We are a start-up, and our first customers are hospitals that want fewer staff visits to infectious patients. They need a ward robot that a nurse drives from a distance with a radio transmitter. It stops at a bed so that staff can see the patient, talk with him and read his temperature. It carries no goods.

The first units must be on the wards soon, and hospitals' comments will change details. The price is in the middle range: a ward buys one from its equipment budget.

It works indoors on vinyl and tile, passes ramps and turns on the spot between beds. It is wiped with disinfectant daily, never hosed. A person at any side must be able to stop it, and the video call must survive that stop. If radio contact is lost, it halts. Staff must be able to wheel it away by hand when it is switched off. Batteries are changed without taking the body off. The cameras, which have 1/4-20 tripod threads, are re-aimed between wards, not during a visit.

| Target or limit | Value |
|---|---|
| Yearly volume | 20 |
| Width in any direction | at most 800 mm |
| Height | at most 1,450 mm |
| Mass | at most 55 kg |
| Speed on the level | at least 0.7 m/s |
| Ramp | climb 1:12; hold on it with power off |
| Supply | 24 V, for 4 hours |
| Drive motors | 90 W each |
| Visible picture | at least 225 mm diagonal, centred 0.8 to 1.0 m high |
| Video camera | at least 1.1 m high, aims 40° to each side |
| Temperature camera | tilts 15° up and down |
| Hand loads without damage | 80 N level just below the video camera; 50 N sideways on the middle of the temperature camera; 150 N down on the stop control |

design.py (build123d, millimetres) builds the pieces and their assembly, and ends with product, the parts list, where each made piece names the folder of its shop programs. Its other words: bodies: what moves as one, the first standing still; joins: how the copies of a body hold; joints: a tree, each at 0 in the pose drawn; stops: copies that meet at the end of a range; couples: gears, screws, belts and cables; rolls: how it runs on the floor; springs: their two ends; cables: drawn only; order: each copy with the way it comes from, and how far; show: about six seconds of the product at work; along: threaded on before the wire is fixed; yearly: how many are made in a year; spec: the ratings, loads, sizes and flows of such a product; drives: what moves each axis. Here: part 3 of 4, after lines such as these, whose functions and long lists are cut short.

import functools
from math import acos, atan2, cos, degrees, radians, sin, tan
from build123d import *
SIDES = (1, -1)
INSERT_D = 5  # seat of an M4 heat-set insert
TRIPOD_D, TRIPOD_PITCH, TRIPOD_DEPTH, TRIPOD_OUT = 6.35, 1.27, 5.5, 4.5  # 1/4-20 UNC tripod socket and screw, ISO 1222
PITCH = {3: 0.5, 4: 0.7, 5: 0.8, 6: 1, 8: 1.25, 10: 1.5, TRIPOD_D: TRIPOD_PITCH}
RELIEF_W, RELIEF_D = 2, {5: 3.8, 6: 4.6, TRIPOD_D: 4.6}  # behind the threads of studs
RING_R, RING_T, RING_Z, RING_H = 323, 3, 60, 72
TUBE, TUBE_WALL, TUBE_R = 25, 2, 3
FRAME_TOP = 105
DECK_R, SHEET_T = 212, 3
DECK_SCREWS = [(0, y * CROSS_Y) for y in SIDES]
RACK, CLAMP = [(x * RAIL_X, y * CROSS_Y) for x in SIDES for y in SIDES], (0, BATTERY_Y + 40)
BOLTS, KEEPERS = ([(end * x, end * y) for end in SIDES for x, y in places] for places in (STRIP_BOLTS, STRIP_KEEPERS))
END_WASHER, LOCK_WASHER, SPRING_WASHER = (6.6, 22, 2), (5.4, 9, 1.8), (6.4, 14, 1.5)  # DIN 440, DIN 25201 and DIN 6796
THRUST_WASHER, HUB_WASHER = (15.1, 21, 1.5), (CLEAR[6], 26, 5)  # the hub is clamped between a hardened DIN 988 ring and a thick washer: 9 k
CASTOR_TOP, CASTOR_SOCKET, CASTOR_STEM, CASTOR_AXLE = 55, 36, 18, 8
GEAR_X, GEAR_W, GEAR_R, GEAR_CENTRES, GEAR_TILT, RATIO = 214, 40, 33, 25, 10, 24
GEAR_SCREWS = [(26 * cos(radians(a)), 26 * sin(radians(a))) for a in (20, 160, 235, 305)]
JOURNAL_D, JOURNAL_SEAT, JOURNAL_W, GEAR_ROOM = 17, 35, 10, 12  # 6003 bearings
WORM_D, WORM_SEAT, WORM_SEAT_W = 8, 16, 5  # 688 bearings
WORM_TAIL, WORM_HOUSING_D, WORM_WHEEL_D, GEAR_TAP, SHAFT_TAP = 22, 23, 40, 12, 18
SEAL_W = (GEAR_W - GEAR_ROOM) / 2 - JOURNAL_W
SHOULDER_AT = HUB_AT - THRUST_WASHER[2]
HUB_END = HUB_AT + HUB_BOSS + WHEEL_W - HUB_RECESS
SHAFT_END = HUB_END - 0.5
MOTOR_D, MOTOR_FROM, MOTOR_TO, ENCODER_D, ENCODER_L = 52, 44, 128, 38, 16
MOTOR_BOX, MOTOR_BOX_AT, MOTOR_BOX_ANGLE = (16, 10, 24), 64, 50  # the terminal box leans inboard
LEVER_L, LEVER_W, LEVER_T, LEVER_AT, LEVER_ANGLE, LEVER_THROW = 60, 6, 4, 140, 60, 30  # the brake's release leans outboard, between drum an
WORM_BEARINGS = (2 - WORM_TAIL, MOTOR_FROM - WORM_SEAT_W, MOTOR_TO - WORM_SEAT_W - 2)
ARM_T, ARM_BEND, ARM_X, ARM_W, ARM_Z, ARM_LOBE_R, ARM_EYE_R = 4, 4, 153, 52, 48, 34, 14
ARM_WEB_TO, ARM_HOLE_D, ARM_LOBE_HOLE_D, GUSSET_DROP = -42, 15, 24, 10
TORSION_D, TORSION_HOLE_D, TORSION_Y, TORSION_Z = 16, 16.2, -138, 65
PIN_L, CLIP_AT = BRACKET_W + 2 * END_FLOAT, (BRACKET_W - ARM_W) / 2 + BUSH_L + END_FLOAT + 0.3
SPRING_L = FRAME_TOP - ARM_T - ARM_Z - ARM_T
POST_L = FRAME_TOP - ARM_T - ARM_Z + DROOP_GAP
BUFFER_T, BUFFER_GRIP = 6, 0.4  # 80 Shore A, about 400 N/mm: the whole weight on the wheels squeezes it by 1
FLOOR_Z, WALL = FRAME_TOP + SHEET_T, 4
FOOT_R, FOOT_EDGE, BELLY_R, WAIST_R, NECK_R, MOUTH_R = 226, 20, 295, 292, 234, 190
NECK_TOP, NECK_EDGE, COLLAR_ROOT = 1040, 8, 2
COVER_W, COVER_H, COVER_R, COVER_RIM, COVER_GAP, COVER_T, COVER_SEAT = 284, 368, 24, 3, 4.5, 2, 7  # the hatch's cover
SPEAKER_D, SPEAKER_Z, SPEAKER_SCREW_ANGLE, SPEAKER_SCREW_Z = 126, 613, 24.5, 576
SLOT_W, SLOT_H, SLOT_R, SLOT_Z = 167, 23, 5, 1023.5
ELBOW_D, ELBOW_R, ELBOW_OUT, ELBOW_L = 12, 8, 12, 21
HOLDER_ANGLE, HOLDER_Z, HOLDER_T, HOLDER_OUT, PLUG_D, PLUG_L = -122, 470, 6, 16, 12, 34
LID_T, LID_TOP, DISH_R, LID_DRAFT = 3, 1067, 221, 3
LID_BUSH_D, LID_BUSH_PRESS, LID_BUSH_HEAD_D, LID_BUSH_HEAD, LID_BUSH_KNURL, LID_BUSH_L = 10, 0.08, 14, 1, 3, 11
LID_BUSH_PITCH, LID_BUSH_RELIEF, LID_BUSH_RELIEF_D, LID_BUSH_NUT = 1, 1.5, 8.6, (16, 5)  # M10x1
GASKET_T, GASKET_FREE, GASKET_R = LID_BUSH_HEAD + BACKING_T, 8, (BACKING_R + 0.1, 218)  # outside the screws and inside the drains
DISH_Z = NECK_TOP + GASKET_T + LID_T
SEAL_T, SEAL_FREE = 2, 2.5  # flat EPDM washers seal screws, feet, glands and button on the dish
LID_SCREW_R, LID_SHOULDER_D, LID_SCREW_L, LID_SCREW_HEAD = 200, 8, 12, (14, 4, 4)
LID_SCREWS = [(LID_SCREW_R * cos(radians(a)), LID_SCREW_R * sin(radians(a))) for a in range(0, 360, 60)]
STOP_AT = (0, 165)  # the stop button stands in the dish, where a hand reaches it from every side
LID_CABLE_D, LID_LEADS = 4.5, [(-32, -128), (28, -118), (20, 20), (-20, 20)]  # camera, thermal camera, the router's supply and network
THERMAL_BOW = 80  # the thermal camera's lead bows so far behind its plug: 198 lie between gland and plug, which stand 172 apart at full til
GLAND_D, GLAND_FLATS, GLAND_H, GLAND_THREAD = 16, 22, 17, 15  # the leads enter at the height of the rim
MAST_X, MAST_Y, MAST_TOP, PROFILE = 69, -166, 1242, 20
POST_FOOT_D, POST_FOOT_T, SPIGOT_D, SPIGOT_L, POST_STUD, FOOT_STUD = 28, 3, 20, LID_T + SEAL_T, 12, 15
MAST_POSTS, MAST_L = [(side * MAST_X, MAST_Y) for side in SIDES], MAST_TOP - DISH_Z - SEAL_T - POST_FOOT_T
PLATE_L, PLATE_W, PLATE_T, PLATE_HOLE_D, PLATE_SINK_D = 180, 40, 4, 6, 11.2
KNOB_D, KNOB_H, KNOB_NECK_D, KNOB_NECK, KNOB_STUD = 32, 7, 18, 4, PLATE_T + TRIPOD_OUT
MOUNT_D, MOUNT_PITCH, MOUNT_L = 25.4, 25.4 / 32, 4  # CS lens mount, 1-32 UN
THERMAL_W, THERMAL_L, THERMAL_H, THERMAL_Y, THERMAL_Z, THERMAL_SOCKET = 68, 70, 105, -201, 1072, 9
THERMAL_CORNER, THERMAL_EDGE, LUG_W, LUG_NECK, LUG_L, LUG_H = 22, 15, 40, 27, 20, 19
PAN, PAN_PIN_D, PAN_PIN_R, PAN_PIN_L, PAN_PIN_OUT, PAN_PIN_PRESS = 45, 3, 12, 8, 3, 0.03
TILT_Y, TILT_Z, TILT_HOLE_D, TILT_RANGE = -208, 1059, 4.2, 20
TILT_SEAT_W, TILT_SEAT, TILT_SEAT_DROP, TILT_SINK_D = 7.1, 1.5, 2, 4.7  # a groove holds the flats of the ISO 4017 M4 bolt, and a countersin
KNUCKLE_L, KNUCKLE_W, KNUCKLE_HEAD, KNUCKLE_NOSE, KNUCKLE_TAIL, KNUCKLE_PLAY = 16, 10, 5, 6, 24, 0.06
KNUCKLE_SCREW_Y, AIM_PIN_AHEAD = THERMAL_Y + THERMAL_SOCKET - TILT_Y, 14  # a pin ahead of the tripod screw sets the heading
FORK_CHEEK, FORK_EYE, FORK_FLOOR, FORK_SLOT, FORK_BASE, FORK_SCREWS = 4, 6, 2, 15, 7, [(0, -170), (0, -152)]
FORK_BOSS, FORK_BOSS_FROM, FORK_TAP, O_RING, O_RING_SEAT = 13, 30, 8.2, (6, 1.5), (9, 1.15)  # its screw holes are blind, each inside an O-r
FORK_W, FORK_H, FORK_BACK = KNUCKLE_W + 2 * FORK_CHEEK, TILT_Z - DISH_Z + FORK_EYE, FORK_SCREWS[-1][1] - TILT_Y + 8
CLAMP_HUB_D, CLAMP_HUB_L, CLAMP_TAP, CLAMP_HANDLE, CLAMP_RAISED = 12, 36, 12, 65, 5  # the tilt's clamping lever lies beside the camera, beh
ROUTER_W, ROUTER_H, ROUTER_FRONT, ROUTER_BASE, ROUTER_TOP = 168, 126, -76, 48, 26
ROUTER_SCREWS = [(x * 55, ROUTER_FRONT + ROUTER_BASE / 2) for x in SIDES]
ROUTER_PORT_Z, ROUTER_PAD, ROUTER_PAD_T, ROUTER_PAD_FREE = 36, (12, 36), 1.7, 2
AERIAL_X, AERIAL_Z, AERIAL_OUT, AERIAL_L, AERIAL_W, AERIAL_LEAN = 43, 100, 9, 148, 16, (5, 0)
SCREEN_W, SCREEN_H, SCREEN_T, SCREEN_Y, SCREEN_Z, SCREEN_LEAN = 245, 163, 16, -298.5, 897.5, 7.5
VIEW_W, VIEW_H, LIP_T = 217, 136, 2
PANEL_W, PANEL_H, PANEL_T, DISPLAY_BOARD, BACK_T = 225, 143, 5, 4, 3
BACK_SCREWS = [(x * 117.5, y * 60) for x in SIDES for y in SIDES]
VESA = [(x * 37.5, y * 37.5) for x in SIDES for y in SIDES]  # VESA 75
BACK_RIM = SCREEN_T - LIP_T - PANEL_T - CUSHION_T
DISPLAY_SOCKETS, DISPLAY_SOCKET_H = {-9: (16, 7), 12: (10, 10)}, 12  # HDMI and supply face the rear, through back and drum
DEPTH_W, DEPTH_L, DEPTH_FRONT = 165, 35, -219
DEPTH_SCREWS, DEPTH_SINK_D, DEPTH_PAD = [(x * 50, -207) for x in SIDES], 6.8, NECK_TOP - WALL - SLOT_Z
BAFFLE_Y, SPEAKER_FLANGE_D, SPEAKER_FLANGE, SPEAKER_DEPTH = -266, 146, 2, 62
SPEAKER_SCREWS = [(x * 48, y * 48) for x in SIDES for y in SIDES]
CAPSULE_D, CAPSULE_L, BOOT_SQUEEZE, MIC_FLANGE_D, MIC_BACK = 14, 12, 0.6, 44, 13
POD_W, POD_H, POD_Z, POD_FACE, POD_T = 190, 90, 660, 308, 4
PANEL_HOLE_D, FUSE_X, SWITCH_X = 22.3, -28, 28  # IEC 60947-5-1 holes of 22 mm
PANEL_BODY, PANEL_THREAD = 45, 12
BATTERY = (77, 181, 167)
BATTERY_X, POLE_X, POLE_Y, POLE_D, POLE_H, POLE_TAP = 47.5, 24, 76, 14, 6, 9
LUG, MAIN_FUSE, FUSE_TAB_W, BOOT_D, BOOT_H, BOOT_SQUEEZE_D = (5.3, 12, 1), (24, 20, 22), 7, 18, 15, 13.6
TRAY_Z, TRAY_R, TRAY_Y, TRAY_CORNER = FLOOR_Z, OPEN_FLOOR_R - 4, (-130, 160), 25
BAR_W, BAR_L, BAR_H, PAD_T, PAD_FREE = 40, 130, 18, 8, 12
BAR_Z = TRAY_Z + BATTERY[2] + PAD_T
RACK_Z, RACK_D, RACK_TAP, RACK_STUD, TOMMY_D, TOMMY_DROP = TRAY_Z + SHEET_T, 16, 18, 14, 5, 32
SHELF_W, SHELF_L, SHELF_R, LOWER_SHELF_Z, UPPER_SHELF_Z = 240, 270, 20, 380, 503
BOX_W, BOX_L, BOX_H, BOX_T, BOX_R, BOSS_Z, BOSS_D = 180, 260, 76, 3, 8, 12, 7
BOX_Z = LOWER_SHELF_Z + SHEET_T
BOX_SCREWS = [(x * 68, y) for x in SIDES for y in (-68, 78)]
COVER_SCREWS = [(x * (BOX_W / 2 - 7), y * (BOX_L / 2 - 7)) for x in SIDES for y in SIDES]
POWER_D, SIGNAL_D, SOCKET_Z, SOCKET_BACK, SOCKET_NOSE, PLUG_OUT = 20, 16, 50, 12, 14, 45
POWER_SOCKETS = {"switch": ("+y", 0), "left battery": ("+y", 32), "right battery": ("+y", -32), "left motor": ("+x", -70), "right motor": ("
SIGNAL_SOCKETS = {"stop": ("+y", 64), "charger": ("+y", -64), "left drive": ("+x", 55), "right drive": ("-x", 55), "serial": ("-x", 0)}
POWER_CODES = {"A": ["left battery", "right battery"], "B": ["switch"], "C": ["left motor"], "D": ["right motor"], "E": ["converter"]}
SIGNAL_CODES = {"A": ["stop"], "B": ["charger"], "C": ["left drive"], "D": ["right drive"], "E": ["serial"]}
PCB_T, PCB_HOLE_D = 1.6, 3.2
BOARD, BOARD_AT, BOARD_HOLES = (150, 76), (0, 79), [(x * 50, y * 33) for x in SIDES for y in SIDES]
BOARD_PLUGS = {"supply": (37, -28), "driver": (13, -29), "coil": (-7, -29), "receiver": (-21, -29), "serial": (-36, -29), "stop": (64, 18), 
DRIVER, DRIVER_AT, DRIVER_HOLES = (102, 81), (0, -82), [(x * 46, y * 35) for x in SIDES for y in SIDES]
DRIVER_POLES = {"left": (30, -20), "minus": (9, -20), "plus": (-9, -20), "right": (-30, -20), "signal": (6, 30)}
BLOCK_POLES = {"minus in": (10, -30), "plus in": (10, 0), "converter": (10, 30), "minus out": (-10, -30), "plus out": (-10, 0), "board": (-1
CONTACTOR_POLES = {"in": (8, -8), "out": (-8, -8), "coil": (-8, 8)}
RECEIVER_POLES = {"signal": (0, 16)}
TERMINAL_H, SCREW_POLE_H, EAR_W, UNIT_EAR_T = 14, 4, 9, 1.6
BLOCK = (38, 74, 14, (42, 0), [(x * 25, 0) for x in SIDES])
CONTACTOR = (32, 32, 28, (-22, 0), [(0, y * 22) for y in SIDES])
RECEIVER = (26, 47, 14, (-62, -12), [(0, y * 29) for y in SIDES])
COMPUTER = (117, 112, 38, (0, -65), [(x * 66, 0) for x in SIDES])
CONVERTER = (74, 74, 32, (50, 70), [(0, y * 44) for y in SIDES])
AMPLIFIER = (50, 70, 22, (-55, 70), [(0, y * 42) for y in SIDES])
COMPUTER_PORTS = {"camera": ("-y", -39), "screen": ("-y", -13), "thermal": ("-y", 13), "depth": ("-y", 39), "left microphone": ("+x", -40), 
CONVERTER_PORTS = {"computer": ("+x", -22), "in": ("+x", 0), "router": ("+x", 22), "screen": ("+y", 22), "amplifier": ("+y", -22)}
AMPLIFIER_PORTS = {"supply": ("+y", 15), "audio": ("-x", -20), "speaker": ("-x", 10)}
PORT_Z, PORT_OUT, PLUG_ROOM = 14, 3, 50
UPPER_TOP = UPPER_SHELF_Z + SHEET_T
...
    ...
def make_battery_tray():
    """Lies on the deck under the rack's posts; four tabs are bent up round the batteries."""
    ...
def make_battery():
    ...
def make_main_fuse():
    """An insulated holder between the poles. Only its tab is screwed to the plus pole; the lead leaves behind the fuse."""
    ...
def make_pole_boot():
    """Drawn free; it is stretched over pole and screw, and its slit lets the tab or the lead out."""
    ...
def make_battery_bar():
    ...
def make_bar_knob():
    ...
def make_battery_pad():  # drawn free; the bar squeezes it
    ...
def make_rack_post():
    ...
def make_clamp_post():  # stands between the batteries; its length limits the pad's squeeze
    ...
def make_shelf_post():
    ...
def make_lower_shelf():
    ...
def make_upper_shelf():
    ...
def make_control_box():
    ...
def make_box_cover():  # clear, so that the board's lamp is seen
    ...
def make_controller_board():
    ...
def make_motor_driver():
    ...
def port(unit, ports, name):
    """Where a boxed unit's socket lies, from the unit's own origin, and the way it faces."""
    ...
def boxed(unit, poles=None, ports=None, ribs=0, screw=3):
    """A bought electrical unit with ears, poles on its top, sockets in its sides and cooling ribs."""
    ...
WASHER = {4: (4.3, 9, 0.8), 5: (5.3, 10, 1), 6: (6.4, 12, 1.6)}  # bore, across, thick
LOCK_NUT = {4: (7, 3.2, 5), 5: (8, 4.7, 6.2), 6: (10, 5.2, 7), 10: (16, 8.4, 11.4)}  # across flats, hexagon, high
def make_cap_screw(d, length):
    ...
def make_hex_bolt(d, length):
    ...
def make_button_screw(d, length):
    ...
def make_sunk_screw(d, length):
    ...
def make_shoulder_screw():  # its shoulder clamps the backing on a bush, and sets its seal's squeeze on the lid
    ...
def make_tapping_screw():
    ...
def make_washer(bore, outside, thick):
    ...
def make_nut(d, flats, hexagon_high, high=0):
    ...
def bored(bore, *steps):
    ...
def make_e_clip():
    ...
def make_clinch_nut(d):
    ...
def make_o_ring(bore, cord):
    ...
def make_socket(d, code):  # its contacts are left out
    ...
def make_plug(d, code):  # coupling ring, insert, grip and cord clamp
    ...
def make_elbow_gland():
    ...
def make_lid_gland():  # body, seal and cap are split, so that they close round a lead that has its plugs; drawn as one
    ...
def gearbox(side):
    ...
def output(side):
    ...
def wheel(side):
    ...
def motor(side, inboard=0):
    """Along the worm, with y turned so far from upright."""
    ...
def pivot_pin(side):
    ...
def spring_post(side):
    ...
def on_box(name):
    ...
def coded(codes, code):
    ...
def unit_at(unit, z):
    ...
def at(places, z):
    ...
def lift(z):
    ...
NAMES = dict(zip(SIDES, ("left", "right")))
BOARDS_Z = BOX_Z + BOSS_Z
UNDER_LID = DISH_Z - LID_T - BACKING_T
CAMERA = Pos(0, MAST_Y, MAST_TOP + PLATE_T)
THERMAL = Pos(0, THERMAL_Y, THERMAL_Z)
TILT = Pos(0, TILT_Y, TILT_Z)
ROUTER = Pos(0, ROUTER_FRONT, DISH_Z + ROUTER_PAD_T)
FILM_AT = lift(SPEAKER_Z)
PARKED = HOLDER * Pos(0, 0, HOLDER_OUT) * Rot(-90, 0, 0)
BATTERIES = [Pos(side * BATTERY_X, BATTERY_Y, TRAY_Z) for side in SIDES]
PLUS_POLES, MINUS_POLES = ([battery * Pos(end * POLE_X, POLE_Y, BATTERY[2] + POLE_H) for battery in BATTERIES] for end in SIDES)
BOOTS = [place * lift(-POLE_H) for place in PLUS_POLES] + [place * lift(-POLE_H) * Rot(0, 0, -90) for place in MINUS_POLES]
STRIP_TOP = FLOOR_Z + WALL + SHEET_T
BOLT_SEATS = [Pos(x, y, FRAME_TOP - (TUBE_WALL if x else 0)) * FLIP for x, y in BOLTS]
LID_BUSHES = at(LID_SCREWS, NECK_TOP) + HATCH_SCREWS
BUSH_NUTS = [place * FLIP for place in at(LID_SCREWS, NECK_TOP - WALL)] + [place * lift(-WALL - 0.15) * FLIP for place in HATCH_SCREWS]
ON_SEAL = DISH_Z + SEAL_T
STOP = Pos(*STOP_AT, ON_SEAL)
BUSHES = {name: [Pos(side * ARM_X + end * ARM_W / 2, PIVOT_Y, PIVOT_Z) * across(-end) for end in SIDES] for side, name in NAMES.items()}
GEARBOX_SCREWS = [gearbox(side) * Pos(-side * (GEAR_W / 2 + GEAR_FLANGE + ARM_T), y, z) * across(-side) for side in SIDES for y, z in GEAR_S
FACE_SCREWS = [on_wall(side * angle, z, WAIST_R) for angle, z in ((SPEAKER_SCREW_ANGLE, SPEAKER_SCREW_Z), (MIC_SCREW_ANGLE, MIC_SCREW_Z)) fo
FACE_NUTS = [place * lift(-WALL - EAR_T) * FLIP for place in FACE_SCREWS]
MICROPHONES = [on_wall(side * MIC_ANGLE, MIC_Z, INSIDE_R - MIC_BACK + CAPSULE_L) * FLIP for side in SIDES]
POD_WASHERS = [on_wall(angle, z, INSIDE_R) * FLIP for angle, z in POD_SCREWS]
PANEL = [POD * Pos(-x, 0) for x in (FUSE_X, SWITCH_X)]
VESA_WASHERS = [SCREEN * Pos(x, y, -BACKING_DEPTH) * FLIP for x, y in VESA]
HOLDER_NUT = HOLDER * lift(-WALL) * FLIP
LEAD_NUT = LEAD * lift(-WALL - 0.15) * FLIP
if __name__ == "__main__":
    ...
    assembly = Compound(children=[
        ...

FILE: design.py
        Pos(0, TORSION_Y, TORSION_Z) * across(1) * make_torsion_bar(),  # Torsion bar-1
        *[Pos(side * ARM_X, ARM_WEB_TO + ARM_T / 2, ARM_Z) * Rot(0, 0, 90 - 90 * side) * Rot(90, 0, 0) * make_arm_gusset() for side in SIDES],  # Arm gusset
        *[place * make_thrust_bush() for place in BUSHES["left"]],  # Thrust bush
        *[place * make_pivot_bush() for place in BUSHES["right"]],  # Pivot bush

        *[pivot_pin(side) * make_pivot_pin() for side in SIDES],  # Pivot pin
        *[pivot_pin(side) * lift(CLIP_AT) * Rot(0, 0, 90) * make_e_clip() for side in SIDES],  # Pivot clip
        *[spring_post(side) * make_spring() for side in SIDES],  # Spring
        *[spring_post(side) * lift(SPRING_L - BUFFER_T) * make_buffer() for side in SIDES],  # Buffer
        *[spring_post(side) * lift(POST_L) * make_washer(*END_WASHER) for side in SIDES],  # Stop washer
        *[spring_post(side) * lift(POST_L + END_WASHER[2]) * make_button_screw(6, 12) for side in SIDES],  # Stop screw
        *[gearbox(side) * make_gearbox_case() for side in SIDES],  # Gearbox case
        *[gearbox(side) * Rot(0, 0, -90 * side) * Rot(90, 0, 0) * lift(GEAR_W / 2) * make_gearbox_cap() for side in SIDES],  # Gearbox cap
        *[gearbox(side) * across(end) * lift(GEAR_ROOM / 2) * sleeve(JOURNAL_SEAT, JOURNAL_D + 0.1, JOURNAL_W) for side in SIDES for end in SIDES],  # Output bearing
        *[output(side) * lift(GEAR_W / 2 - SEAL_W) * sleeve(JOURNAL_SEAT, JOURNAL_D + 0.1, SEAL_W) for side in SIDES],  # Shaft seal
        *[output(side) * make_output_shaft() for side in SIDES],  # Output shaft
        *[motor(side, MOTOR_BOX_ANGLE) * make_motor_stator() for side in SIDES],  # Motor stator
        *[motor(side) * make_motor_rotor() for side in SIDES],  # Motor rotor
        *[motor(side) * lift(z) * sleeve(WORM_SEAT, WORM_D + 0.1, WORM_SEAT_W) for side in SIDES for z in WORM_BEARINGS],  # Rotor bearing
        *[motor(side, LEVER_THROW / 2 - LEVER_ANGLE) * make_brake() for side in SIDES],  # Brake
        *[motor(side, -LEVER_ANGLE) * lift(LEVER_AT) * make_brake_lever() for side in SIDES],  # Brake lever
        *[motor(side) * make_encoder() for side in SIDES],  # Encoder
        *[place * make_washer(*LOCK_WASHER) for place in GEARBOX_SCREWS],  # Gearbox lock washer
        *[place * lift(LOCK_WASHER[2]) * make_cap_screw(5, 30) for place in GEARBOX_SCREWS],  # Gearbox screw
        *[output(side) * lift(SHOULDER_AT) * make_washer(*THRUST_WASHER) for side in SIDES],  # Thrust washer
        *[output(side) * KEY * make_key() for side in SIDES],  # Key
        *[wheel(side) * make_wheel_hub() for side in SIDES],  # Wheel hub
        *[wheel(side) * make_tyre() for side in SIDES],  # Tyre
        *[output(side) * lift(HUB_END) * make_wheel_washer() for side in SIDES],  # Wheel washer
        *[output(side) * lift(HUB_END + HUB_WASHER[2]) * make_cap_screw(6, 20) for side in SIDES],  # Wheel screw
        lift(FRAME_TOP) * make_deck(),  # Deck-1
        *[Pos(x, y, z) * make_button_screw(6, 20) for (x, y), z in zip(DECK_SCREWS, (TRAY_Z, RACK_Z))],  # Deck screw
        *[place * FLIP * make_nut(6, *LOCK_NUT[6]) for place in at(DECK_SCREWS, FRAME_TOP - TUBE_WALL)],  # Deck nut
        Location() * make_drum(),  # Drum-1
        *[place * make_lid_bush() for place in LID_BUSHES],  # Lid bush
        *[place * make_nut(LID_BUSH_D, *LID_BUSH_NUT) for place in BUSH_NUTS],  # Bush nut
        Location() * make_hatch_cover(),  # Hatch cover-1
        *[place * lift(COVER_SEAT) * make_washer(*WASHER[5]) for place in HATCH_SCREWS],  # Hatch washer
        *[place * lift(COVER_SEAT + WASHER[5][2]) * make_button_screw(5, 16) for place in HATCH_SCREWS],  # Hatch screw
        *[Rot(0, 0, a) * lift(FLOOR_Z + WALL) * make_clamp_strip() for a in (0, 180)],  # Clamp strip
        *[place * make_clinch_nut(4) for place in at(KEEPERS, STRIP_TOP)],  # Keeper nut
        *[place * FLIP * make_button_screw(4, 10) for place in at(KEEPERS, FLOOR_Z)],  # Keeper screw
        *[place * make_washer(*SPRING_WASHER) for place in BOLT_SEATS],  # Drum washer
        *[place * lift(SPRING_WASHER[2]) * make_cap_screw(6, 20) for place in BOLT_SEATS],  # Drum bolt
        *[place * make_clinch_nut(6) for place in at(BOLTS, STRIP_TOP)],  # Drum nut
        lift(TRAY_Z) * make_battery_tray(),  # Battery tray-1
        *[place * make_rack_post() for place in at(RACK, RACK_Z)],  # Rack post
        *[place * FLIP * make_cap_screw(6, 20) for place in at(RACK, FRAME_TOP - TUBE_WALL)],  # Rack screw
        Pos(*CLAMP, TRAY_Z) * make_clamp_post(),  # Clamp post-1
        Pos(*CLAMP, FRAME_TOP) * FLIP * make_cap_screw(6, 16),  # Clamp screw-1
        *[place * make_battery() for place in BATTERIES],  # Battery
        *[place * make_washer(*LUG) for place in MINUS_POLES],  # Ring terminal
        *[place * make_main_fuse() for place in PLUS_POLES],  # Main fuse
        *[place * lift(LUG[2]) * make_cap_screw(5, 8) for place in PLUS_POLES + MINUS_POLES],  # Pole screw
        *[place * make_pole_boot() for place in BOOTS],  # Pole boot
        Pos(*CLAMP, BAR_Z) * Rot(0, 0, 90) * make_battery_bar(),  # Battery bar-1
        Pos(*CLAMP, BAR_Z - PAD_FREE) * make_battery_pad(),  # Battery pad-1
        Pos(*CLAMP, BAR_Z + SHEET_T) * make_bar_knob(),  # Bar knob-1
        lift(LOWER_SHELF_Z) * make_lower_shelf(),  # Lower shelf-1
        *[place * make_shelf_post() for place in at(RACK, BOX_Z)],  # Shelf post
        lift(UPPER_SHELF_Z) * make_upper_shelf(),  # Upper shelf-1
        *[place * make_cap_screw(6, 16) for place in at(RACK, UPPER_TOP)],  # Shelf screw
        *[place * FLIP * make_clinch_nut(4) for place in at(BOX_SCREWS, LOWER_SHELF_Z) + at(SHELF_SCREWS, UPPER_SHELF_Z)],  # Clinch nut
        lift(BOX_Z) * make_control_box(),  # Control box-1
        *[place * make_button_screw(4, 10) for place in at(BOX_SCREWS, BOX_Z + BOX_T)],  # Box screw
        *[place * make_socket(POWER_D, "A") for place in coded(POWER_CODES, "A")],  # Power socket A
        *[place * make_socket(POWER_D, "B") for place in coded(POWER_CODES, "B")],  # Power socket B
        *[place * make_socket(POWER_D, "C") for place in coded(POWER_CODES, "C")],  # Power socket C
        *[place * make_socket(POWER_D, "D") for place in coded(POWER_CODES, "D")],  # Power socket D
        *[place * make_socket(POWER_D, "E") for place in coded(POWER_CODES, "E")],  # Power socket E
        *[on_box(name) * lift(-BOX_T) * FLIP * make_nut(POWER_D, POWER_D + 6, 5) for name in POWER_SOCKETS],  # Power nut
        *[place * make_plug(POWER_D, "A") for place in coded(POWER_CODES, "A")],  # Power plug A
        *[place * make_plug(POWER_D, "B") for place in coded(POWER_CODES, "B")],  # Power plug B
        *[place * make_plug(POWER_D, "C") for place in coded(POWER_CODES, "C")],  # Power plug C
        *[place * make_plug(POWER_D, "D") for place in coded(POWER_CODES, "D")],  # Power plug D
        *[place * make_plug(POWER_D, "E") for place in coded(POWER_CODES, "E")],  # Power plug E
        *[place * make_socket(SIGNAL_D, "A") for place in coded(SIGNAL_CODES, "A")],  # Signal socket A
        *[place * make_socket(SIGNAL_D, "B") for place in coded(SIGNAL_CODES, "B")],  # Signal socket B
        *[place * make_socket(SIGNAL_D, "C") for place in coded(SIGNAL_CODES, "C")],  # Signal socket C
        *[place * make_socket(SIGNAL_D, "D") for place in coded(SIGNAL_CODES, "D")],  # Signal socket D
        *[place * make_socket(SIGNAL_D, "E") for place in coded(SIGNAL_CODES, "E")],  # Signal socket E
        *[on_box(name) * lift(-BOX_T) * FLIP * make_nut(SIGNAL_D, SIGNAL_D + 6, 5) for name in SIGNAL_SOCKETS],  # Signal nut
        *[place * make_plug(SIGNAL_D, "A") for place in coded(SIGNAL_CODES, "A")],  # Signal plug A
        *[place * make_plug(SIGNAL_D, "B") for place in coded(SIGNAL_CODES, "B")],  # Signal plug B
        *[place * make_plug(SIGNAL_D, "C") for place in coded(SIGNAL_CODES, "C")],  # Signal plug C
        *[place * make_plug(SIGNAL_D, "D") for place in coded(SIGNAL_CODES, "D")],  # Signal plug D
        *[place * make_plug(SIGNAL_D, "E") for place in coded(SIGNAL_CODES, "E")],  # Signal plug E
        Pos(*BOARD_AT, BOARDS_Z) * make_controller_board(),  # Controller board-1
        Pos(*DRIVER_AT, BOARDS_Z) * make_motor_driver(),  # Motor driver-1
        unit_at(BLOCK, BOARDS_Z) * boxed(BLOCK, BLOCK_POLES),  # Terminal block-1
        unit_at(CONTACTOR, BOARDS_Z) * boxed(CONTACTOR, CONTACTOR_POLES),  # Contactor-1
        unit_at(RECEIVER, BOARDS_Z) * boxed(RECEIVER, RECEIVER_POLES),  # Receiver-1
        *[place * make_tapping_screw() for place in at(BOX_BOSSES, BOARDS_Z + PCB_T)],  # Board screw
        lift(BOX_Z + BOX_H) * make_box_cover(),  # Box cover-1
        *[place * make_tapping_screw() for place in at(COVER_SCREWS, BOX_Z + BOX_H + BOX_T)],  # Cover screw
        unit_at(COMPUTER, UPPER_TOP) * boxed(COMPUTER, ports=COMPUTER_PORTS, ribs=12, screw=4),  # Computer-1
        unit_at(CONVERTER, UPPER_TOP) * boxed(CONVERTER, ports=CONVERTER_PORTS, ribs=9, screw=4),  # Converter-1
        unit_at(AMPLIFIER, UPPER_TOP) * boxed(AMPLIFIER, ports=AMPLIFIER_PORTS, screw=4),  # Amplifier-1
        *[place * make_button_screw(4, 8) for place in at(SHELF_SCREWS, UPPER_TOP + UNIT_EAR_T)],  # Unit screw
        FILM_AT * make_speaker_film(),  # Speaker film-1
        Location() * make_speaker_baffle(),  # Speaker baffle-1
        SPEAKER * make_speaker(),  # Speaker-1
        *[SPEAKER * Pos(x, y, SPEAKER_FLANGE) * make_tapping_screw() for x, y in SPEAKER_SCREWS],  # Speaker screw
        Location() * make_left_microphone_cup(),  # Left microphone cup-1
        Location() * make_right_microphone_cup(),  # Right microphone cup-1
        *[place * stepped((CAPSULE_D + BOOT_SQUEEZE, 0, CAPSULE_L + 3)) for place in MICROPHONES],  # Microphone
        *[place * make_button_screw(5, 20) for place in FACE_SCREWS],  # Face screw
        *[place * make_nut(5, *LOCK_NUT[5]) for place in FACE_NUTS],  # Face nut
        SCREEN * make_screen_frame(),  # Screen frame-1
        SCREEN * lift(-LIP_T) * make_display(),  # Display-1
        SCREEN * lift(-SCREEN_T) * make_screen_back(),  # Screen back-1
        SCREEN * lift(BACK_RIM - SCREEN_T) * make_display_gasket(),  # Display gasket-1
        *[SCREEN * Pos(x, y, -SCREEN_T) * FLIP * make_tapping_screw() for x, y in BACK_SCREWS],  # Back screw
        *[SCREEN * Pos(x, y, -SCREEN_T) * FLIP * bored(4, (INSERT_D, -6, 0)) for x, y in VESA],  # Screen insert
        SCREEN * make_screen_saddle(),  # Screen saddle-1
        SCREEN * make_screen_backing(),  # Screen backing-1
        *[place * make_washer(*WASHER[4]) for place in VESA_WASHERS],  # Screen washer
        *[place * lift(WASHER[4][2]) * make_cap_screw(4, 35) for place in VESA_WASHERS],  # Screen screw
        Pos(0, DEPTH_FRONT, SLOT_Z) * make_depth_camera(),  # Depth camera-1
        *[place * make_sunk_screw(3, 10) for place in at(DEPTH_SCREWS, NECK_TOP)],  # Depth screw
        Location() * make_rear_panel(),  # Rear panel-1
        *[place * lift(-WALL - 0.1) * bored(4, (INSERT_D, -6, 0)) for place in POD_WASHERS],  # Panel insert
        *[place * make_washer(*WASHER[4]) for place in POD_WASHERS],  # Panel washer
        *[place * lift(WASHER[4][2]) * make_cap_screw(4, 12) for place in POD_WASHERS],  # Panel screw
        STOP * make_stop_button(),  # Stop button-1
        STOP * lift(-SEAL_T) * make_washer(22, 29, SEAL_FREE),  # Button seal-1
        PANEL[0] * make_fuse_holder(),  # Fuse holder-1
        PANEL[1] * make_main_switch(),  # Main switch-1
        *[place * FLIP * make_nut(22, 27, 5) for place in (*[device * lift(-POD_T) for device in PANEL], STOP * lift(-SEAL_T - LID_T))],  # Panel nut
        LEAD * make_elbow_gland(),  # Lead gland-1
        LEAD_NUT * make_nut(12, 15, 4),  # Lead nut-1
        Location() * make_plug_holder(),  # Plug holder-1
        HOLDER * lift(HOLDER_T) * make_button_screw(4, 16),  # Holder screw-1
        HOLDER_NUT * make_nut(4, *LOCK_NUT[4]),  # Holder nut-1
        PARKED * make_charging_plug(),  # Charging plug-1
        lift(NECK_TOP - (GASKET_FREE - GASKET_T) / 2) * make_lid_gasket(),  # Lid gasket-1
        Location() * make_lid(),  # Lid-1
        *[place * make_washer(LID_SHOULDER_D, LID_SCREW_HEAD[0], SEAL_FREE) for place in at(LID_SCREWS, DISH_Z)],  # Lid washer
        *[place * make_shoulder_screw() for place in at(LID_SCREWS, DISH_Z - LID_T)],  # Lid screw
        *[place * make_washer(GLAND_D, GLAND_FLATS, SEAL_FREE) for place in at(LID_LEADS, DISH_Z)],  # Gland seal
        *[place * make_washer(SPIGOT_D, POST_FOOT_D - 1, SEAL_FREE) for place in at(MAST_POSTS, DISH_Z)],  # Foot seal
        *[place * make_lid_gland() for place in at(LID_LEADS, ON_SEAL)],  # Lid gland
        *[place * FLIP * make_nut(GLAND_D, GLAND_D + 6, 5) for place in at(LID_LEADS, UNDER_LID)],  # Gland nut
        lift(UNDER_LID) * make_mast_backing(),  # Mast backing-1
        *[place * make_post_foot() for place in at(MAST_POSTS, ON_SEAL)],  # Post foot
        *[place * make_mast_post() for place in at(MAST_POSTS, ON_SEAL + POST_FOOT_T)],  # Mast post
        *[place * FLIP * make_washer(*WASHER[6]) for place in at(MAST_POSTS, UNDER_LID)],  # Post washer
        *[place * FLIP * make_nut(6, *LOCK_NUT[6]) for place in at(MAST_POSTS, UNDER_LID - WASHER[6][2])],  # Post nut
        Pos(0, MAST_Y, MAST_TOP) * make_mast_plate(),  # Mast plate-1
        *[place * make_sunk_screw(5, 16) for place in at(MAST_POSTS, MAST_TOP + PLATE_T)],  # Plate screw
        CAMERA * make_camera(),  # Camera-1
        CAMERA * MOUNT * make_lens(),  # Lens-1
        CAMERA * Pos(0, -PAN_PIN_R, -PAN_PIN_OUT) * stepped((PAN_PIN_D, 0, PAN_PIN_L)),  # Pan pin-1
        Pos(0, MAST_Y, MAST_TOP) * make_camera_knob(),  # Camera knob-1
        Pos(0, TILT_Y, DISH_Z) * make_fork(),  # Fork-1
        *[place * make_o_ring(*O_RING) for place in at(FORK_SCREWS, DISH_Z + O_RING_SEAT[1] / 2)],  # Fork seal
        *[place * FLIP * make_cap_screw(4, 14) for place in at(FORK_SCREWS + ROUTER_SCREWS, UNDER_LID)],  # Backing screw
        Pos(0, TILT_Y, THERMAL_Z) * make_knuckle(),  # Knuckle-1
        THERMAL * Pos(0, THERMAL_SOCKET - AIM_PIN_AHEAD, PAN_PIN_OUT - PAN_PIN_L) * stepped((PAN_PIN_D, 0, PAN_PIN_L)),  # Aim pin-1
        THERMAL * Pos(0, THERMAL_SOCKET, -KNUCKLE_HEAD) * FLIP * make_button_screw(TRIPOD_D, KNUCKLE_HEAD + TRIPOD_OUT),  # Tripod screw-1
        TILT * across(-1) * lift(FORK_W / 2 - TILT_SEAT) * make_hex_bolt(4, 25),  # Tilt screw-1
        TILT * Rot(CLAMP_RAISED, 0, 0) * across(1) * lift(FORK_W / 2) * make_tilt_nut(),  # Tilt nut-1
        THERMAL * make_thermal_camera(),  # Thermal camera-1
        *[THERMAL * Rot(0, 0, a) * make_thermal_grip() for a in (0, 180)],  # Thermal grip
        THERMAL * WINDOW * make_thermal_window(),  # Thermal window-1
        *[place * make_router_pad() for place in at(ROUTER_SCREWS, DISH_Z)],  # Router pad
        ROUTER * make_router(),  # Router-1
        *[ROUTER * Pos(side * AERIAL_X, ROUTER_TOP + AERIAL_OUT, AERIAL_Z) * Rot(0, lean, 0) * make_aerial() for side, lean in zip(SIDES, AERIAL_LEAN)],  # Aerial
    ])




def cable(d, colour, corners, first=(), last=(), hanging=(), bowed=False):
    """A cable through corner points, each rounded, the hanging ones widely. first and last name the bodies of its first and last points; the rest lie on the frame.
    A bowed cable passes from one body to the next in a bend, which opens and closes as they move."""
    points = [Vector(p.position if isinstance(p, Location) else p) for p in corners]
    bodies = [*first, *["frame"] * (len(points) - len(first) - len(last)), *last]
    ways = [(b - a).normalized() for a, b in zip(points, points[1:])]
    runs = [(b - a).length for a, b in zip(points, points[1:])]
    slopes = [0, *(tan(radians(a.get_angle(b)) / 2) for a, b in zip(ways, ways[1:])), 0]
    stations = [(bodies[0], points[0], ways[0])]
    for k in range(1, len(points) - 1):
        radius = min((20 if k in hanging or k - len(points) in hanging else 4) * d, *(0.98 * runs[i] / (slopes[i] + slopes[i + 1]) for i in (k - 1, k)))
        stations += [(bodies[k - 1 if bowed else k], points[k] - ways[k - 1] * radius * slopes[k], ways[k - 1]), (bodies[k], points[k] + ways[k] * radius * slopes[k], ways[k])]
    stations.append((bodies[-1], points[-1], ways[-1]))
    return {"d": d, "finish": f"{colour} rubber", "through": [[body, [round(v, 2) for v in point], [round(v, 3) for v in way]] for body, point, way in stations]}


def level(point, z):
    return Vector(point.X, point.Y, z)


def arch(a, b, z):
    """From one upright pole over to another."""
    return [a, level(a, z), level(b, z), b]


def pole(unit, poles, name):
    return Vector(*unit[3], BOARDS_Z + unit[2] + SCREW_POLE_H) + Vector(poles[name])


def block(name):
    return pole(BLOCK, BLOCK_POLES, name)


def contactor(name):
    return pole(CONTACTOR, CONTACTOR_POLES, name)


def driver(name):
    return Vector(*DRIVER_AT, BOARDS_Z + TERMINAL_H) + Vector(DRIVER_POLES[name])


def board(name):
    return Vector(*BOARD_AT, BOARDS_Z + PCB_T) + Vector(BOARD_PLUGS[name])


def socket(unit, ports, name, out):
    """A socket on the upper shelf, and a point before it, beyond its plug."""
    place, way = port(unit, ports, name)
    place += Vector(*unit[3], UPPER_TOP)
    return [place, place + way * out]


def computer(name, out=PLUG_ROOM):
    return socket(COMPUTER, COMPUTER_PORTS, name, out)


def converter(name, out=PLUG_ROOM):
    return socket(CONVERTER, CONVERTER_PORTS, name, out)


def amplifier(name, out=PLUG_ROOM):
    return socket(AMPLIFIER, AMPLIFIER_PORTS, name, out)

def socket_back(name, shift=0, run=18):
    """A contact on the back of one of the box's sockets, and a point behind it."""
    return [(on_box(name) * Pos(shift, 0, -SOCKET_BACK - k)).position for k in (0, run)]


def in_box(name, end, shift=0, run=18):
    """From the back of a socket over to an upright pole."""
    return [*socket_back(name, shift, run), level(end, SOCKETS_Z), end]


def plugged(name, shift=0, run=30):
    """The tail of one of the box's plugs, and a point before it."""
    return [(on_box(name) * Pos(shift, 0, PLUG_OUT + k)).position for k in (0, run)]


def behind(x, dz, out=30):
    """A terminal on the back of a rear panel device, and a point behind it."""
    return [Vector(x, POD_FACE - PANEL_BODY - run, POD_Z + dz) for run in (0, out)]


def rise(start, z, *rest):
    """From a socket, straight up to a height, and on."""
    return [*start, level(start[-1], z), *rest]


def lid_loop(place, way=1):
    """Half a metre of slack, so that the lid can be set aside and unplugged; then straight up to a place on the lid."""
    x, y = place
    return [(x, y + way * run, z) for run, z in ((130, LOOP_Z[0]), (130, LOOP_Z[1]), (65, LOOP_Z[1]), (65, LOOP_Z[0]), (0, LOOP_Z[0]))]


def drive_lead(side, d, colour, name, along):
    """From the motor's terminal box up through the drum's arch; a bow beside the batteries lets the frame swing."""
    start, turn = [(motor(side, MOTOR_BOX_ANGLE) * Pos(0, MOTOR_D / 2 + MOTOR_BOX[1] + run, MOTOR_BOX_AT + along)).position for run in (0, 25)]
    end = plugged(f"{NAMES[side]} {name}")
    bow = Vector(end[1].X, -10 - 2 * along, 240)
    return cable(d, colour, [start, turn, level(turn, 170), bow, level(end[1], 330), *end[::-1]], first=["swing frame"] * 2)


def battery_leads(side):
    """A battery's own harness: from its fuse and its minus pole to one plug."""
    k = SIDES.index(side)
    starts = {"red": (PLUS_POLES[k] * Pos(-POLE_X, MAIN_FUSE[1] / 2, 4), 2.5), "black": (MINUS_POLES[k] * Pos(0, LUG[1] / 2, LUG[2] + 1.5), -2.5)}
    ends = {colour: (start.position, plugged(f"{NAMES[side]} battery", shift)) for colour, (start, shift) in starts.items()}
    return [cable(4.5, colour, [start, Vector(start.X, end[1].Y, start.Z), *end[::-1]]) for colour, (start, end) in ends.items()]


def microphone_lead(side):
    back = [(MICROPHONES[SIDES.index(side)] * lift(CAPSULE_L + 3 + run)).position for run in (0, 25)]
    return cable(3, "black", rise(computer(f"{NAMES[side]} microphone"), 560, level(back[1], 640), *back[::-1]))


def charging_lead(core, inside):
    """One core of the flat three-core lead: from the parked plug up the outside, in at the gland, and down to its terminal."""
    shift = core * 1.95
    hang = [on_wall(angle, z, r + shift) for angle, z, r in ((HOLDER_ANGLE, 296, WAIST_R + HOLDER_OUT), (-100, 296, 314), (-100, 400, 299), (-101, 680, 298), (-103, 745, 335), (-106, 780, 320), (-110, 800, 299), (-115, 850, 292))]
    inlet = [on_wall(-114, 905, 280) * Pos(shift, 0), *[LEAD * Pos(shift, y, z) for y, z in ((-ELBOW_L - 14, ELBOW_OUT), (0, ELBOW_OUT), (0, -40))]]
    return cable(1.9, "black", [PARKED * Pos(0, -shift, -PLUG_L - 6), *hang, *inlet, *inside], hanging=range(10))


SOCKETS_Z, LOOP_Z = BOX_Z + SOCKET_Z, (720, 980)
CAMERA_LEAD = [(CAMERA * Pos(CAMERA_PLUG) * Pos(0, PORT_OUT + run)).position for run in (0, 16)]
THERMAL_LEAD = [(THERMAL * Pos(4, LUG_L / 2 + run, THERMAL_H + LUG_H * 0.7 + run / 6)).position for run in (0, THERMAL_BOW)]
HDMI_LEAD, SCREEN_LEAD = ([(SCREEN * Pos(x, 0, -LIP_T - PANEL_T - DISPLAY_SOCKET_H - run)).position for run in (70, 0)] for x in DISPLAY_SOCKETS)
ROUTER_LEAD = {k: [(x, reach, DISH_Z + ROUTER_PAD_T + ROUTER_PORT_Z) for reach in (y, ROUTER_FRONT + ROUTER_BASE)] for k, (x, y) in enumerate(LID_LEADS[2:], 2)}
DEPTH_LEAD = [Vector(65, DEPTH_FRONT + DEPTH_L + run, SLOT_Z) for run in (25, 0)]
SPEAKER_LEAD = [(SPEAKER * lift(SPEAKER_DEPTH + PORT_OUT + run)).position for run in (26, 0)]

# Supply rails
#   24 V, 30 A: two 12 V 20 Ah batteries, each with a fuse at its plus pole and its own plug, linked in the box > main switch > terminal block (4 mm2).
#     No pole is bonded to the frame, so a single chafed lead shorts nothing.
#   24 V drive, fused at 25 A: terminal block > contactor > motor driver (4 mm2), which limits each motor to 12 A > motor (2 x 1.5 mm2), which has a thermal cut-out.
#     The board reads both currents. It precharges the driver through 150 ohms before it closes the contactor, and reads the bus to find a welded contact.
#   24 V control, fused at 2 A: terminal block > controller board > stop button > the switches of both brake levers > contactor coil, both brake coils and the driver's enable input.
#     The board's two transistors close the coils to minus. The drive lead of each side has eight cores: brake, lever switch and encoder.
#   5 V, 0.3 A: the board's regulator > microcontroller, receiver and both encoders.
#   12 V, 10 A: terminal block, fused at 10 A > converter > computer, amplifier, display and router; it stays on during a stop, and cuts out under 22 V.
#   5 V USB: computer > camera, thermal camera, depth camera, both microphones; a serial lead joins it to the board.
#   Charging, 28.8 V 4 A: parked plug > 5 A panel fuse > the main switch's inlet; and back from the terminal block's minus.
#     The charger links the third core to minus, which holds both transistors off: the contactor stays open and the brakes stay on.
# Every socket of the box is coded for its one lead, so the converter's outlet, which stays live during a stop, takes no motor plug.
# A lead of two or more cores is drawn as one cable
cables = [
    *[lead for side in SIDES for lead in battery_leads(side)],
    cable(4.5, "black", in_box("left battery", block("minus in"), -4)),
    cable(4.5, "red", socket_back("left battery", 4, 36) + socket_back("right battery", -4, 36)[::-1]),
    cable(4.5, "red", socket_back("right battery", 4) + socket_back("switch", 4)[::-1]),
    cable(4.5, "red", in_box("switch", block("plus in"), -4, 27)),
    *[cable(4.5, "red", rise(plugged("switch", shift, 45), 540, *behind(SWITCH_X + 2 * shift, -4, 43)[::-1])) for shift in (-2.5, 2.5)],
    cable(3, "red", behind(SWITCH_X - 5, 4, 20) + behind(FUSE_X + 5, 4, 20)[::-1]),
    cable(4.5, "red", arch(block("plus out"), contactor("in"), BOX_Z + 64)),
    cable(4.5, "red", arch(contactor("out"), driver("plus"), BOX_Z + 64)),
    cable(4.5, "black", arch(block("minus out"), driver("minus"), SOCKETS_Z + 6)),
    cable(3, "red", arch(block("board"), board("supply"), SOCKETS_Z - 6)),
    cable(3, "yellow", arch(board("coil"), contactor("coil"), BOX_Z + 60)),
    cable(3, "grey", arch(board("receiver"), pole(RECEIVER, RECEIVER_POLES, "signal"), SOCKETS_Z - 6)),
    cable(3.5, "grey", arch(board("driver"), driver("signal"), SOCKETS_Z - 6)),
    *[cable(4.5, "black", in_box(f"{name} motor", driver(name))) for name in NAMES.values()],
    *[cable(3, "grey", in_box(name, board(name), run=10)) for name in ("left drive", "right drive", "serial")],
    *[cable(2.5, "yellow", [socket_back(name)[0], level(board(name), SOCKETS_Z), board(name)]) for name in ("stop", "charger")],
    cable(2.5, "black", in_box("charger", block("charger"), 4)),
    cable(4, "black", in_box("converter", block("converter"), run=14)),
    *[drive_lead(side, *lead) for side in SIDES for lead in ((6, "black", "motor", 5), (5, "grey", "drive", -5))],
    cable(4, "yellow", rise(plugged("stop"), 580, *lid_loop(STOP_AT, -1), STOP * lift(-PANEL_BODY))),
    cable(4, "grey", rise(plugged("serial", run=20), UPPER_TOP + PORT_Z, *computer("serial", 93)[::-1])),
    cable(4.5, "black", rise(plugged("converter", run=20), 470, *converter("in", 65)[::-1])),
    cable(3.5, "black", converter("computer") + computer("supply", 78)[::-1]),
    cable(3.5, "black", converter("amplifier") + amplifier("supply")[::-1]),
    cable(3, "grey", computer("audio", 72) + amplifier("audio")[::-1]),
    cable(4, "red", rise(amplifier("speaker"), 590, (-100, SPEAKER_LEAD[0].Y, SPEAKER_Z), *SPEAKER_LEAD)),
    cable(3.5, "black", rise(converter("screen"), 620, (60, -120, 760), level(SCREEN_LEAD[0], 820), *SCREEN_LEAD)),
    cable(5, "black", rise(computer("screen"), 700, level(HDMI_LEAD[0], 800), *HDMI_LEAD)),
    cable(4, "black", rise(computer("depth"), 680, level(DEPTH_LEAD[0], 800), *DEPTH_LEAD)),
    cable(LID_CABLE_D, "black", rise(converter("router"), 600, *lid_loop(LID_LEADS[2]), *ROUTER_LEAD[2])),
    cable(LID_CABLE_D, "grey", rise(computer("router"), 580, *lid_loop(LID_LEADS[3]), *ROUTER_LEAD[3])),
    cable(LID_CABLE_D, "black", rise(computer("camera"), 570, *lid_loop(LID_LEADS[0]), (*LID_LEADS[0], 1072), (-58, -133, 1125), (-56, -130, 1225), *CAMERA_LEAD[::-1]), last=["camera"] * 2, hanging=(-3, -4)),
    cable(LID_CABLE_D, "black", rise(computer("thermal"), 570, *lid_loop(LID_LEADS[1]), (*LID_LEADS[1], 1085), (24, -101, 1135), *THERMAL_LEAD[::-1]), last=["thermal camera"] * 2, hanging=(-2, -3, -4), bowed=True),
    *[microphone_lead(side) for side in SIDES],
    charging_lead(1, [(-190, 70, 760), (-100, 200, 700), *behind(FUSE_X - 5, 4, 63)[::-1]]),
    *[charging_lead(core, [(-195 + 4 * core, 70, 760), *rise(plugged("charger", 2 * core + 1), 540)[::-1]]) for core in (0, -1)],
]


# ---------------------------------------------------------------- Pieces, joints and order of assembly


def copies(name, count, first=1):
    return [f"{name}-{k}" for k in range(first, first + count)]


def of_side(side, **counts):
    """One side's copies of pieces that both sides have."""
    return [copy for name, count in counts.items() for copy in copies(name.replace("_", " "), count, 1 + count * SIDES.index(side))]


def made(name, material, finish, **more):
    return {name: {"folder": name.lower().replace(" ", "_"), "material": material, "finish": finish, **more}}


def bought(name, what, finish=None, grams=None, **more):
    return {name: {"bought": what, **({"finish": finish} if finish else {}), **({"grams": grams} if grams else {}), **more}}


def thread(male, d, start, end, pitch=None):
    return {"male": male, "d": d, "pitch": pitch or PITCH[d], "from": list(start), "to": list(end)}


def along_z(male, d, z0, z1, pitch=None, x=0, y=0):
    return thread(male, d, (x, y, z0), (x, y, z1), pitch)


def put(names, way, travel):
    return {"put": [names] if isinstance(names, str) else names, "from": [round(v, 4) for v in way], "travel": travel}


def way_of(place):
    return Plane(place).z_dir


def moved(names, *moves):
    return {"put": [names] if isinstance(names, str) else names, "path": [[round(v, 3) for v in move] for move in moves]}


def by_mouth(name, place, way, travel):
    """In at the drum's mouth, across, and the last of the way along its own axis."""
    free = Vector(place.position if isinstance(place, Location) else place) + Vector(way) * travel
    return moved(name, Vector(way) * travel, (-free.X, -free.Y, 0), (0, 0, NECK_TOP + 120 - free.Z))


def group(name, *steps):
    return {"group": name, "steps": list(steps)}


def first(*names):
    return {"put": list(names)}


ABOVE, BELOW = Vector(0, 0, 1), Vector(0, 0, -1)
STEEL, SHEET_ALU, BAR_ALU, NYLON = "mild steel S235", "aluminium 5052-H32", "aluminium 6061-T6", "PA12"
RED, WHITE, BLACK = "#c8141e paint", "#dcdde6 plastic", "#141416 plastic"
GEARMOTOR = "worm gearbox 24:1 with brushed motor 24 V 90 W 3000 rpm, thermal cut-out, spring-applied brake 0.15 N m 5 W with release lever and switch, and encoder"
CASTOR = "twin-wheel castor 50 mm 50 kg, stem M10"
THERMAL_CAMERA, LTE_ROUTER = "USB thermal camera 5 V 2 W", "4G and Wi-Fi router 12 V 6 W"
PANEL_THREADS = [along_z(True, 22, 0, -PANEL_THREAD, 1.5)]
POST_THREADS = {name: [along_z(False, 6, length, length - RACK_TAP), along_z(False, 6, 0, RACK_TAP)] for name, length in (("Rack post", LOWER_SHELF_Z - RACK_Z), ("Clamp post", BAR_Z - TRAY_Z))}
CONNECTORS = {"Power": (POWER_D, "two-pole 40 A", POWER_CODES), "Signal": (SIGNAL_D, "eight-pole 5 A", SIGNAL_CODES)}

pieces = {
    **made("Base ring", STEEL, RED),
    **made("Ring hoop", STEEL, RED),
    **made("Bumper", "foam", "#2a2d2e rubber"),
    **made("Rail", STEEL, RED),
    **made("Cross tube", STEEL, RED),
    **made("Castor plate", STEEL, RED),
    **made("Ballast plate", STEEL, RED),
    **made("Wheel bracket", "structural steel S355", RED),
    **made("Spring post", STEEL, RED),
    **made("Left swing arm", "structural steel S355", "black paint"),
    **made("Right swing arm", "structural steel S355", "black paint"),
    **made("Torsion bar", "structural steel S355", "black paint"),
    **made("Arm gusset", STEEL, "black paint"),
    **made("Thrust bush", "phosphor bronze", "bronze"),
    **made("Pivot bush", "phosphor bronze", "bronze"),
    **made("Pivot pin", "stainless steel 303", "stainless steel"),
    **made("Spring", "spring steel", "blackened steel"),
    **made("Buffer", "rubber NBR", "black rubber"),
    **made("Wheel washer", STEEL, "zinc steel"),
    **made("Wheel hub", BAR_ALU, "black anodised aluminium"),
    **made("Tyre", "rubber NR", "black rubber"),
    **made("Deck", SHEET_ALU, "aluminium"),
    **made("Drum", "HDPE", WHITE),
    **made("Lid", "HDPE", WHITE),
    **made("Lid bush", "brass C360", "brass", threads=[along_z(True, LID_BUSH_D, -LID_BUSH_KNURL - LID_BUSH_RELIEF, -LID_BUSH_L, LID_BUSH_PITCH), along_z(False, 5, LID_BUSH_HEAD, -LID_BUSH_L)]),
    **made("Hatch cover", NYLON, WHITE),
    **made("Clamp strip", SHEET_ALU, "aluminium"),
    **made("Lid gasket", "foam", "black rubber"),
    **made("Battery tray", SHEET_ALU, "aluminium"),
    **made("Battery bar", SHEET_ALU, "aluminium"),
    **made("Battery pad", "foam", "black rubber"),
    **made("Rack post", BAR_ALU, "aluminium", threads=POST_THREADS["Rack post"]),
    **made("Clamp post", BAR_ALU, "aluminium", threads=POST_THREADS["Clamp post"]),
    **made("Shelf post", BAR_ALU, "aluminium", threads=[along_z(True, 6, -RELIEF_W, -RACK_STUD)]),
    **made("Lower shelf", SHEET_ALU, "aluminium"),
    **made("Upper shelf", SHEET_ALU, "aluminium"),
    **made("Control box", NYLON, "light grey plastic"),
    **made("Box cover", "PC", "clear"),
    **made("Controller board", "FR4", "green plastic"),
    **made("Speaker film", NYLON, "#08080a plastic"),
    **made("Speaker baffle", NYLON, BLACK),
    **made("Left microphone cup", NYLON, BLACK),
    **made("Right microphone cup", NYLON, BLACK),
    **made("Screen frame", NYLON, BLACK),
    **made("Screen back", NYLON, BLACK),
    **made("Display gasket", "foam", "black rubber"),
    **made("Screen saddle", NYLON, BLACK),
    **made("Screen backing", NYLON, BLACK),
    **made("Rear panel", NYLON, BLACK),
    **made("Plug holder", NYLON, "white plastic"),
    **made("Mast backing", SHEET_ALU, "aluminium"),
    **made("Post foot", "stainless steel 303", "stainless steel", threads=[along_z(True, 5, POST_FOOT_T + RELIEF_W, POST_FOOT_T + POST_STUD), along_z(True, 6, -SPIGOT_L - RELIEF_W, -SPIGOT_L - FOOT_STUD)]),
    **made("Router pad", "rubber EPDM", "black rubber"),
    **made("Mast post", "aluminium 6063-T6", "aluminium"),
    **made("Mast plate", SHEET_ALU, "aluminium"),
    **made("Camera knob", BAR_ALU, "black anodised aluminium", threads=[along_z(True, TRIPOD_D, RELIEF_W, KNOB_STUD)]),
    **made("Fork", BAR_ALU, "black anodised aluminium", threads=[along_z(False, 4, O_RING_SEAT[1], FORK_TAP, x=x, y=y - TILT_Y) for x, y in FORK_SCREWS]),
    **made("Knuckle", BAR_ALU, "black anodised aluminium"),
    **bought("Castor stem", CASTOR, "zinc steel", 30, threads=[along_z(True, 10, RING_Z, RING_Z + CASTOR_STEM)]),
    **bought("Castor body", CASTOR, BLACK, 35),
    **bought("Castor wheel", CASTOR, BLACK, 50),
    **bought("Gearbox case", GEARMOTOR, "black paint", 280, threads=[thread(False, 5, (side * GEAR_W / 2, y, z), (side * (GEAR_W / 2 - GEAR_TAP), y, z)) for side in SIDES for y, z in GEAR_SCREWS]),
    **bought("Gearbox cap", GEARMOTOR, "black paint", 110),
    **bought("Output bearing", GEARMOTOR, "steel", 39),
    **bought("Shaft seal", GEARMOTOR, "black rubber", 6),
    **bought("Output shaft", GEARMOTOR, "steel", 211, threads=[along_z(False, 6, SHAFT_END, SHAFT_END - SHAFT_TAP)]),
    **bought("Motor stator", GEARMOTOR, "black paint", 470),
    **bought("Motor rotor", GEARMOTOR, "copper", 460),
    **bought("Rotor bearing", GEARMOTOR, "steel", 4),
    **bought("Brake", GEARMOTOR, "black paint", 240),
    **bought("Brake lever", GEARMOTOR, "blackened steel", 25),
    **bought("Encoder", GEARMOTOR, BLACK, 20),
    **bought("Key", "parallel key DIN 6885 A 5x5x16", "steel", 3),
    **bought("Stop washer", "washer DIN 440 M6", "zinc steel", 5),
    **bought("Thrust washer", "hardened support washer DIN 988 S15x21x1.5", "steel", 2),
    **bought("Gearbox lock washer", "wedge-lock washer pair DIN 25201 M5", "zinc steel", 0.6),
    **bought("Drum washer", "conical spring washer DIN 6796 M6", "zinc steel", 1.4),
    **bought("Bar knob", "star knob DIN 6336 40 mm, stud M6x16", BLACK, 20, threads=[along_z(True, 6, 0, -16)]),
    **bought("Tilt nut", "adjustable clamping lever 65 mm, long hub tapped M4", "black paint", 35, threads=[along_z(False, 4, 0, CLAMP_TAP)]),
    **bought("Tripod screw", "button head screw 1/4-20 x 3/8", "stainless steel", 4, threads=[along_z(True, TRIPOD_D, 0, -KNUCKLE_HEAD - TRIPOD_OUT)]),
    **bought("Battery", "sealed lead-acid battery 12 V 20 Ah with carrying handle", "dark grey plastic", 5900, threads=[along_z(False, 5, BATTERY[2] + POLE_H, BATTERY[2] + POLE_H - POLE_TAP, x=end * POLE_X, y=POLE_Y) for end in SIDES]),
    **bought("Ring terminal", "ring terminal M5, 4 mm2", "tinned copper", 1),
    **bought("Main fuse", "insulated battery terminal fuse holder with tab, cover and 30 A fuse", "red plastic", 25),
    **bought("Pole boot", "insulating boot for 14 mm battery pole", "black rubber", 2, material="rubber"),
    **bought("Motor driver", "dual H-bridge motor driver 24 V 2 x 30 A, with enable input, current outputs and limit set to 12 A", "dark blue plastic", 110),
    **bought("Terminal block", "two-pole distribution block 24 V 60 A, with self-resetting fuses of 25 A, 10 A and 2 A", BLACK, 90),
    **bought("Contactor", "sealed contactor, normally open, 24 V coil, 40 A", BLACK, 60),
    **bought("Receiver", "2.4 GHz radio receiver 5 V with fail-safe", "dark grey plastic", 16),
    **bought("Computer", "passively cooled mini computer 12 V 25 W", "dark grey paint", 620),
    **bought("Converter", "DC converter 24 V to 12 V 10 A, four fused outlets, cuts out under 22 V", "aluminium", 290),
    **bought("Amplifier", "audio amplifier 12 V 15 W", "dark blue paint", 90),
    **bought("Speaker", "loudspeaker 130 mm 4 ohm 20 W", "black paint", 620),
    **bought("Microphone", "USB microphone capsule 5 V in a rubber boot", "black rubber", 5, material="rubber"),
    **bought("Display", "10.1 inch LCD panel with HDMI board 12 V 6 W, sockets to the rear", "#232833 plastic", 290),
    **bought("Depth camera", "USB depth camera 5 V 2.5 W", BLACK, 190, threads=[along_z(False, 3, DEPTH_PAD, DEPTH_PAD - 8, x=x, y=y - DEPTH_FRONT) for x, y in DEPTH_SCREWS]),
    **bought("Stop button", "emergency stop button 22 mm, latching, normally closed, 24 V 3 A, IP66", "red plastic", 45, threads=PANEL_THREADS),
    **bought("Fuse holder", "panel fuse holder 22 mm with 5 A fuse", BLACK, 35, threads=PANEL_THREADS),
    **bought("Main switch", "rotary main switch 22 mm, 24 V 40 A", BLACK, 55, threads=PANEL_THREADS),
    **bought("Panel nut", "panel nut M22x1.5", BLACK, 3, threads=[along_z(False, 22, 0, 5, 1.5)]),
    **{name: piece for kind, (d, poles, codes) in CONNECTORS.items() for code in codes for name, piece in {
        **bought(f"{kind} socket {code}", f"keyed panel socket M{d}, {poles}, coding {code}", BLACK, d - 6, threads=[along_z(True, d, 0, -SOCKET_BACK, 1.5), along_z(True, d - 2, 3, SOCKET_NOSE, 1)]),
        **bought(f"{kind} nut", f"locknut M{d}x1.5", BLACK, 2, threads=[along_z(False, d, 0, 5, 1.5)]),
        **bought(f"{kind} plug {code}", f"keyed cable plug with coupling ring M{d - 2}x1, {poles}, coding {code}", BLACK, d, threads=[along_z(False, d - 2, 4, SOCKET_NOSE, 1)]),
    }.items()},
    **bought("Lead gland", "elbow cable gland M12x1.5, for 3 to 6.5 mm", BLACK, 5, threads=[along_z(True, ELBOW_D, 0, -8, 1.5)]),
    **bought("Lead nut", "gland locknut M12x1.5", BLACK, 1, threads=[along_z(False, 12, 0, 4, 1.5)]),
    **bought("Charging plug", "three-pole in-line charging socket 24 V 5 A with inhibit contact, shrouded", "light grey plastic", 10),
    **bought("Lid gland", "split cable gland M16x1.5, long thread, IP66, for 4 to 8 mm", "light grey plastic", 9, threads=[along_z(True, GLAND_D, 0, -GLAND_THREAD, 1.5)]),
    **bought("Gland nut", "split locknut M16x1.5", "light grey plastic", 2, threads=[along_z(False, GLAND_D, 0, 5, 1.5)]),
    **bought("Lid screw", "stainless shoulder screw with hexagon socket, shoulder 8 x 5, thread M5 x 12", "stainless steel", 8, threads=[along_z(True, 5, 0, -LID_SCREW_L)]),
    **bought("Lid washer", "flat sealing washer EPDM 8 x 14 x 2.5", "black rubber", 0.3, material="rubber EPDM"),
    **bought("Gland seal", "flat sealing washer EPDM 16 x 22 x 2.5", "black rubber", 0.5, material="rubber EPDM"),
    **bought("Foot seal", "flat sealing washer EPDM 20 x 27 x 2.5", "black rubber", 0.8, material="rubber EPDM"),
    **bought("Button seal", "flat sealing washer EPDM 22 x 29 x 2.5", "black rubber", 0.8, material="rubber EPDM"),
    **bought("Fork seal", "ORING 6x1.5", material="rubber EPDM"),
    **bought("Camera", "USB box camera 5 V 1 W, CS mount", "#18181a paint", 130, threads=[along_z(False, TRIPOD_D, 0, TRIPOD_DEPTH), thread(False, MOUNT_D, MOUNT.position, (MOUNT * lift(-MOUNT_L - 2)).position, MOUNT_PITCH)]),
    **bought("Lens", "zoom lens 5 to 50 mm, CS mount", BLACK, 70, threads=[along_z(True, MOUNT_D, 0, -MOUNT_L, MOUNT_PITCH)]),
    **bought("Thermal camera", THERMAL_CAMERA, "#d0202c plastic", 360, threads=[along_z(False, TRIPOD_D, 0, TRIPOD_DEPTH, y=THERMAL_SOCKET)]),
    **bought("Thermal grip", THERMAL_CAMERA, "#26262a rubber", 25),
    **bought("Thermal window", THERMAL_CAMERA, "#20282a plastic", 8),
    **bought("Router", LTE_ROUTER, "#e4e2e6 plastic", 230, threads=[along_z(False, 4, 0, 8, x=x, y=y - ROUTER_FRONT) for x, y in ROUTER_SCREWS]),
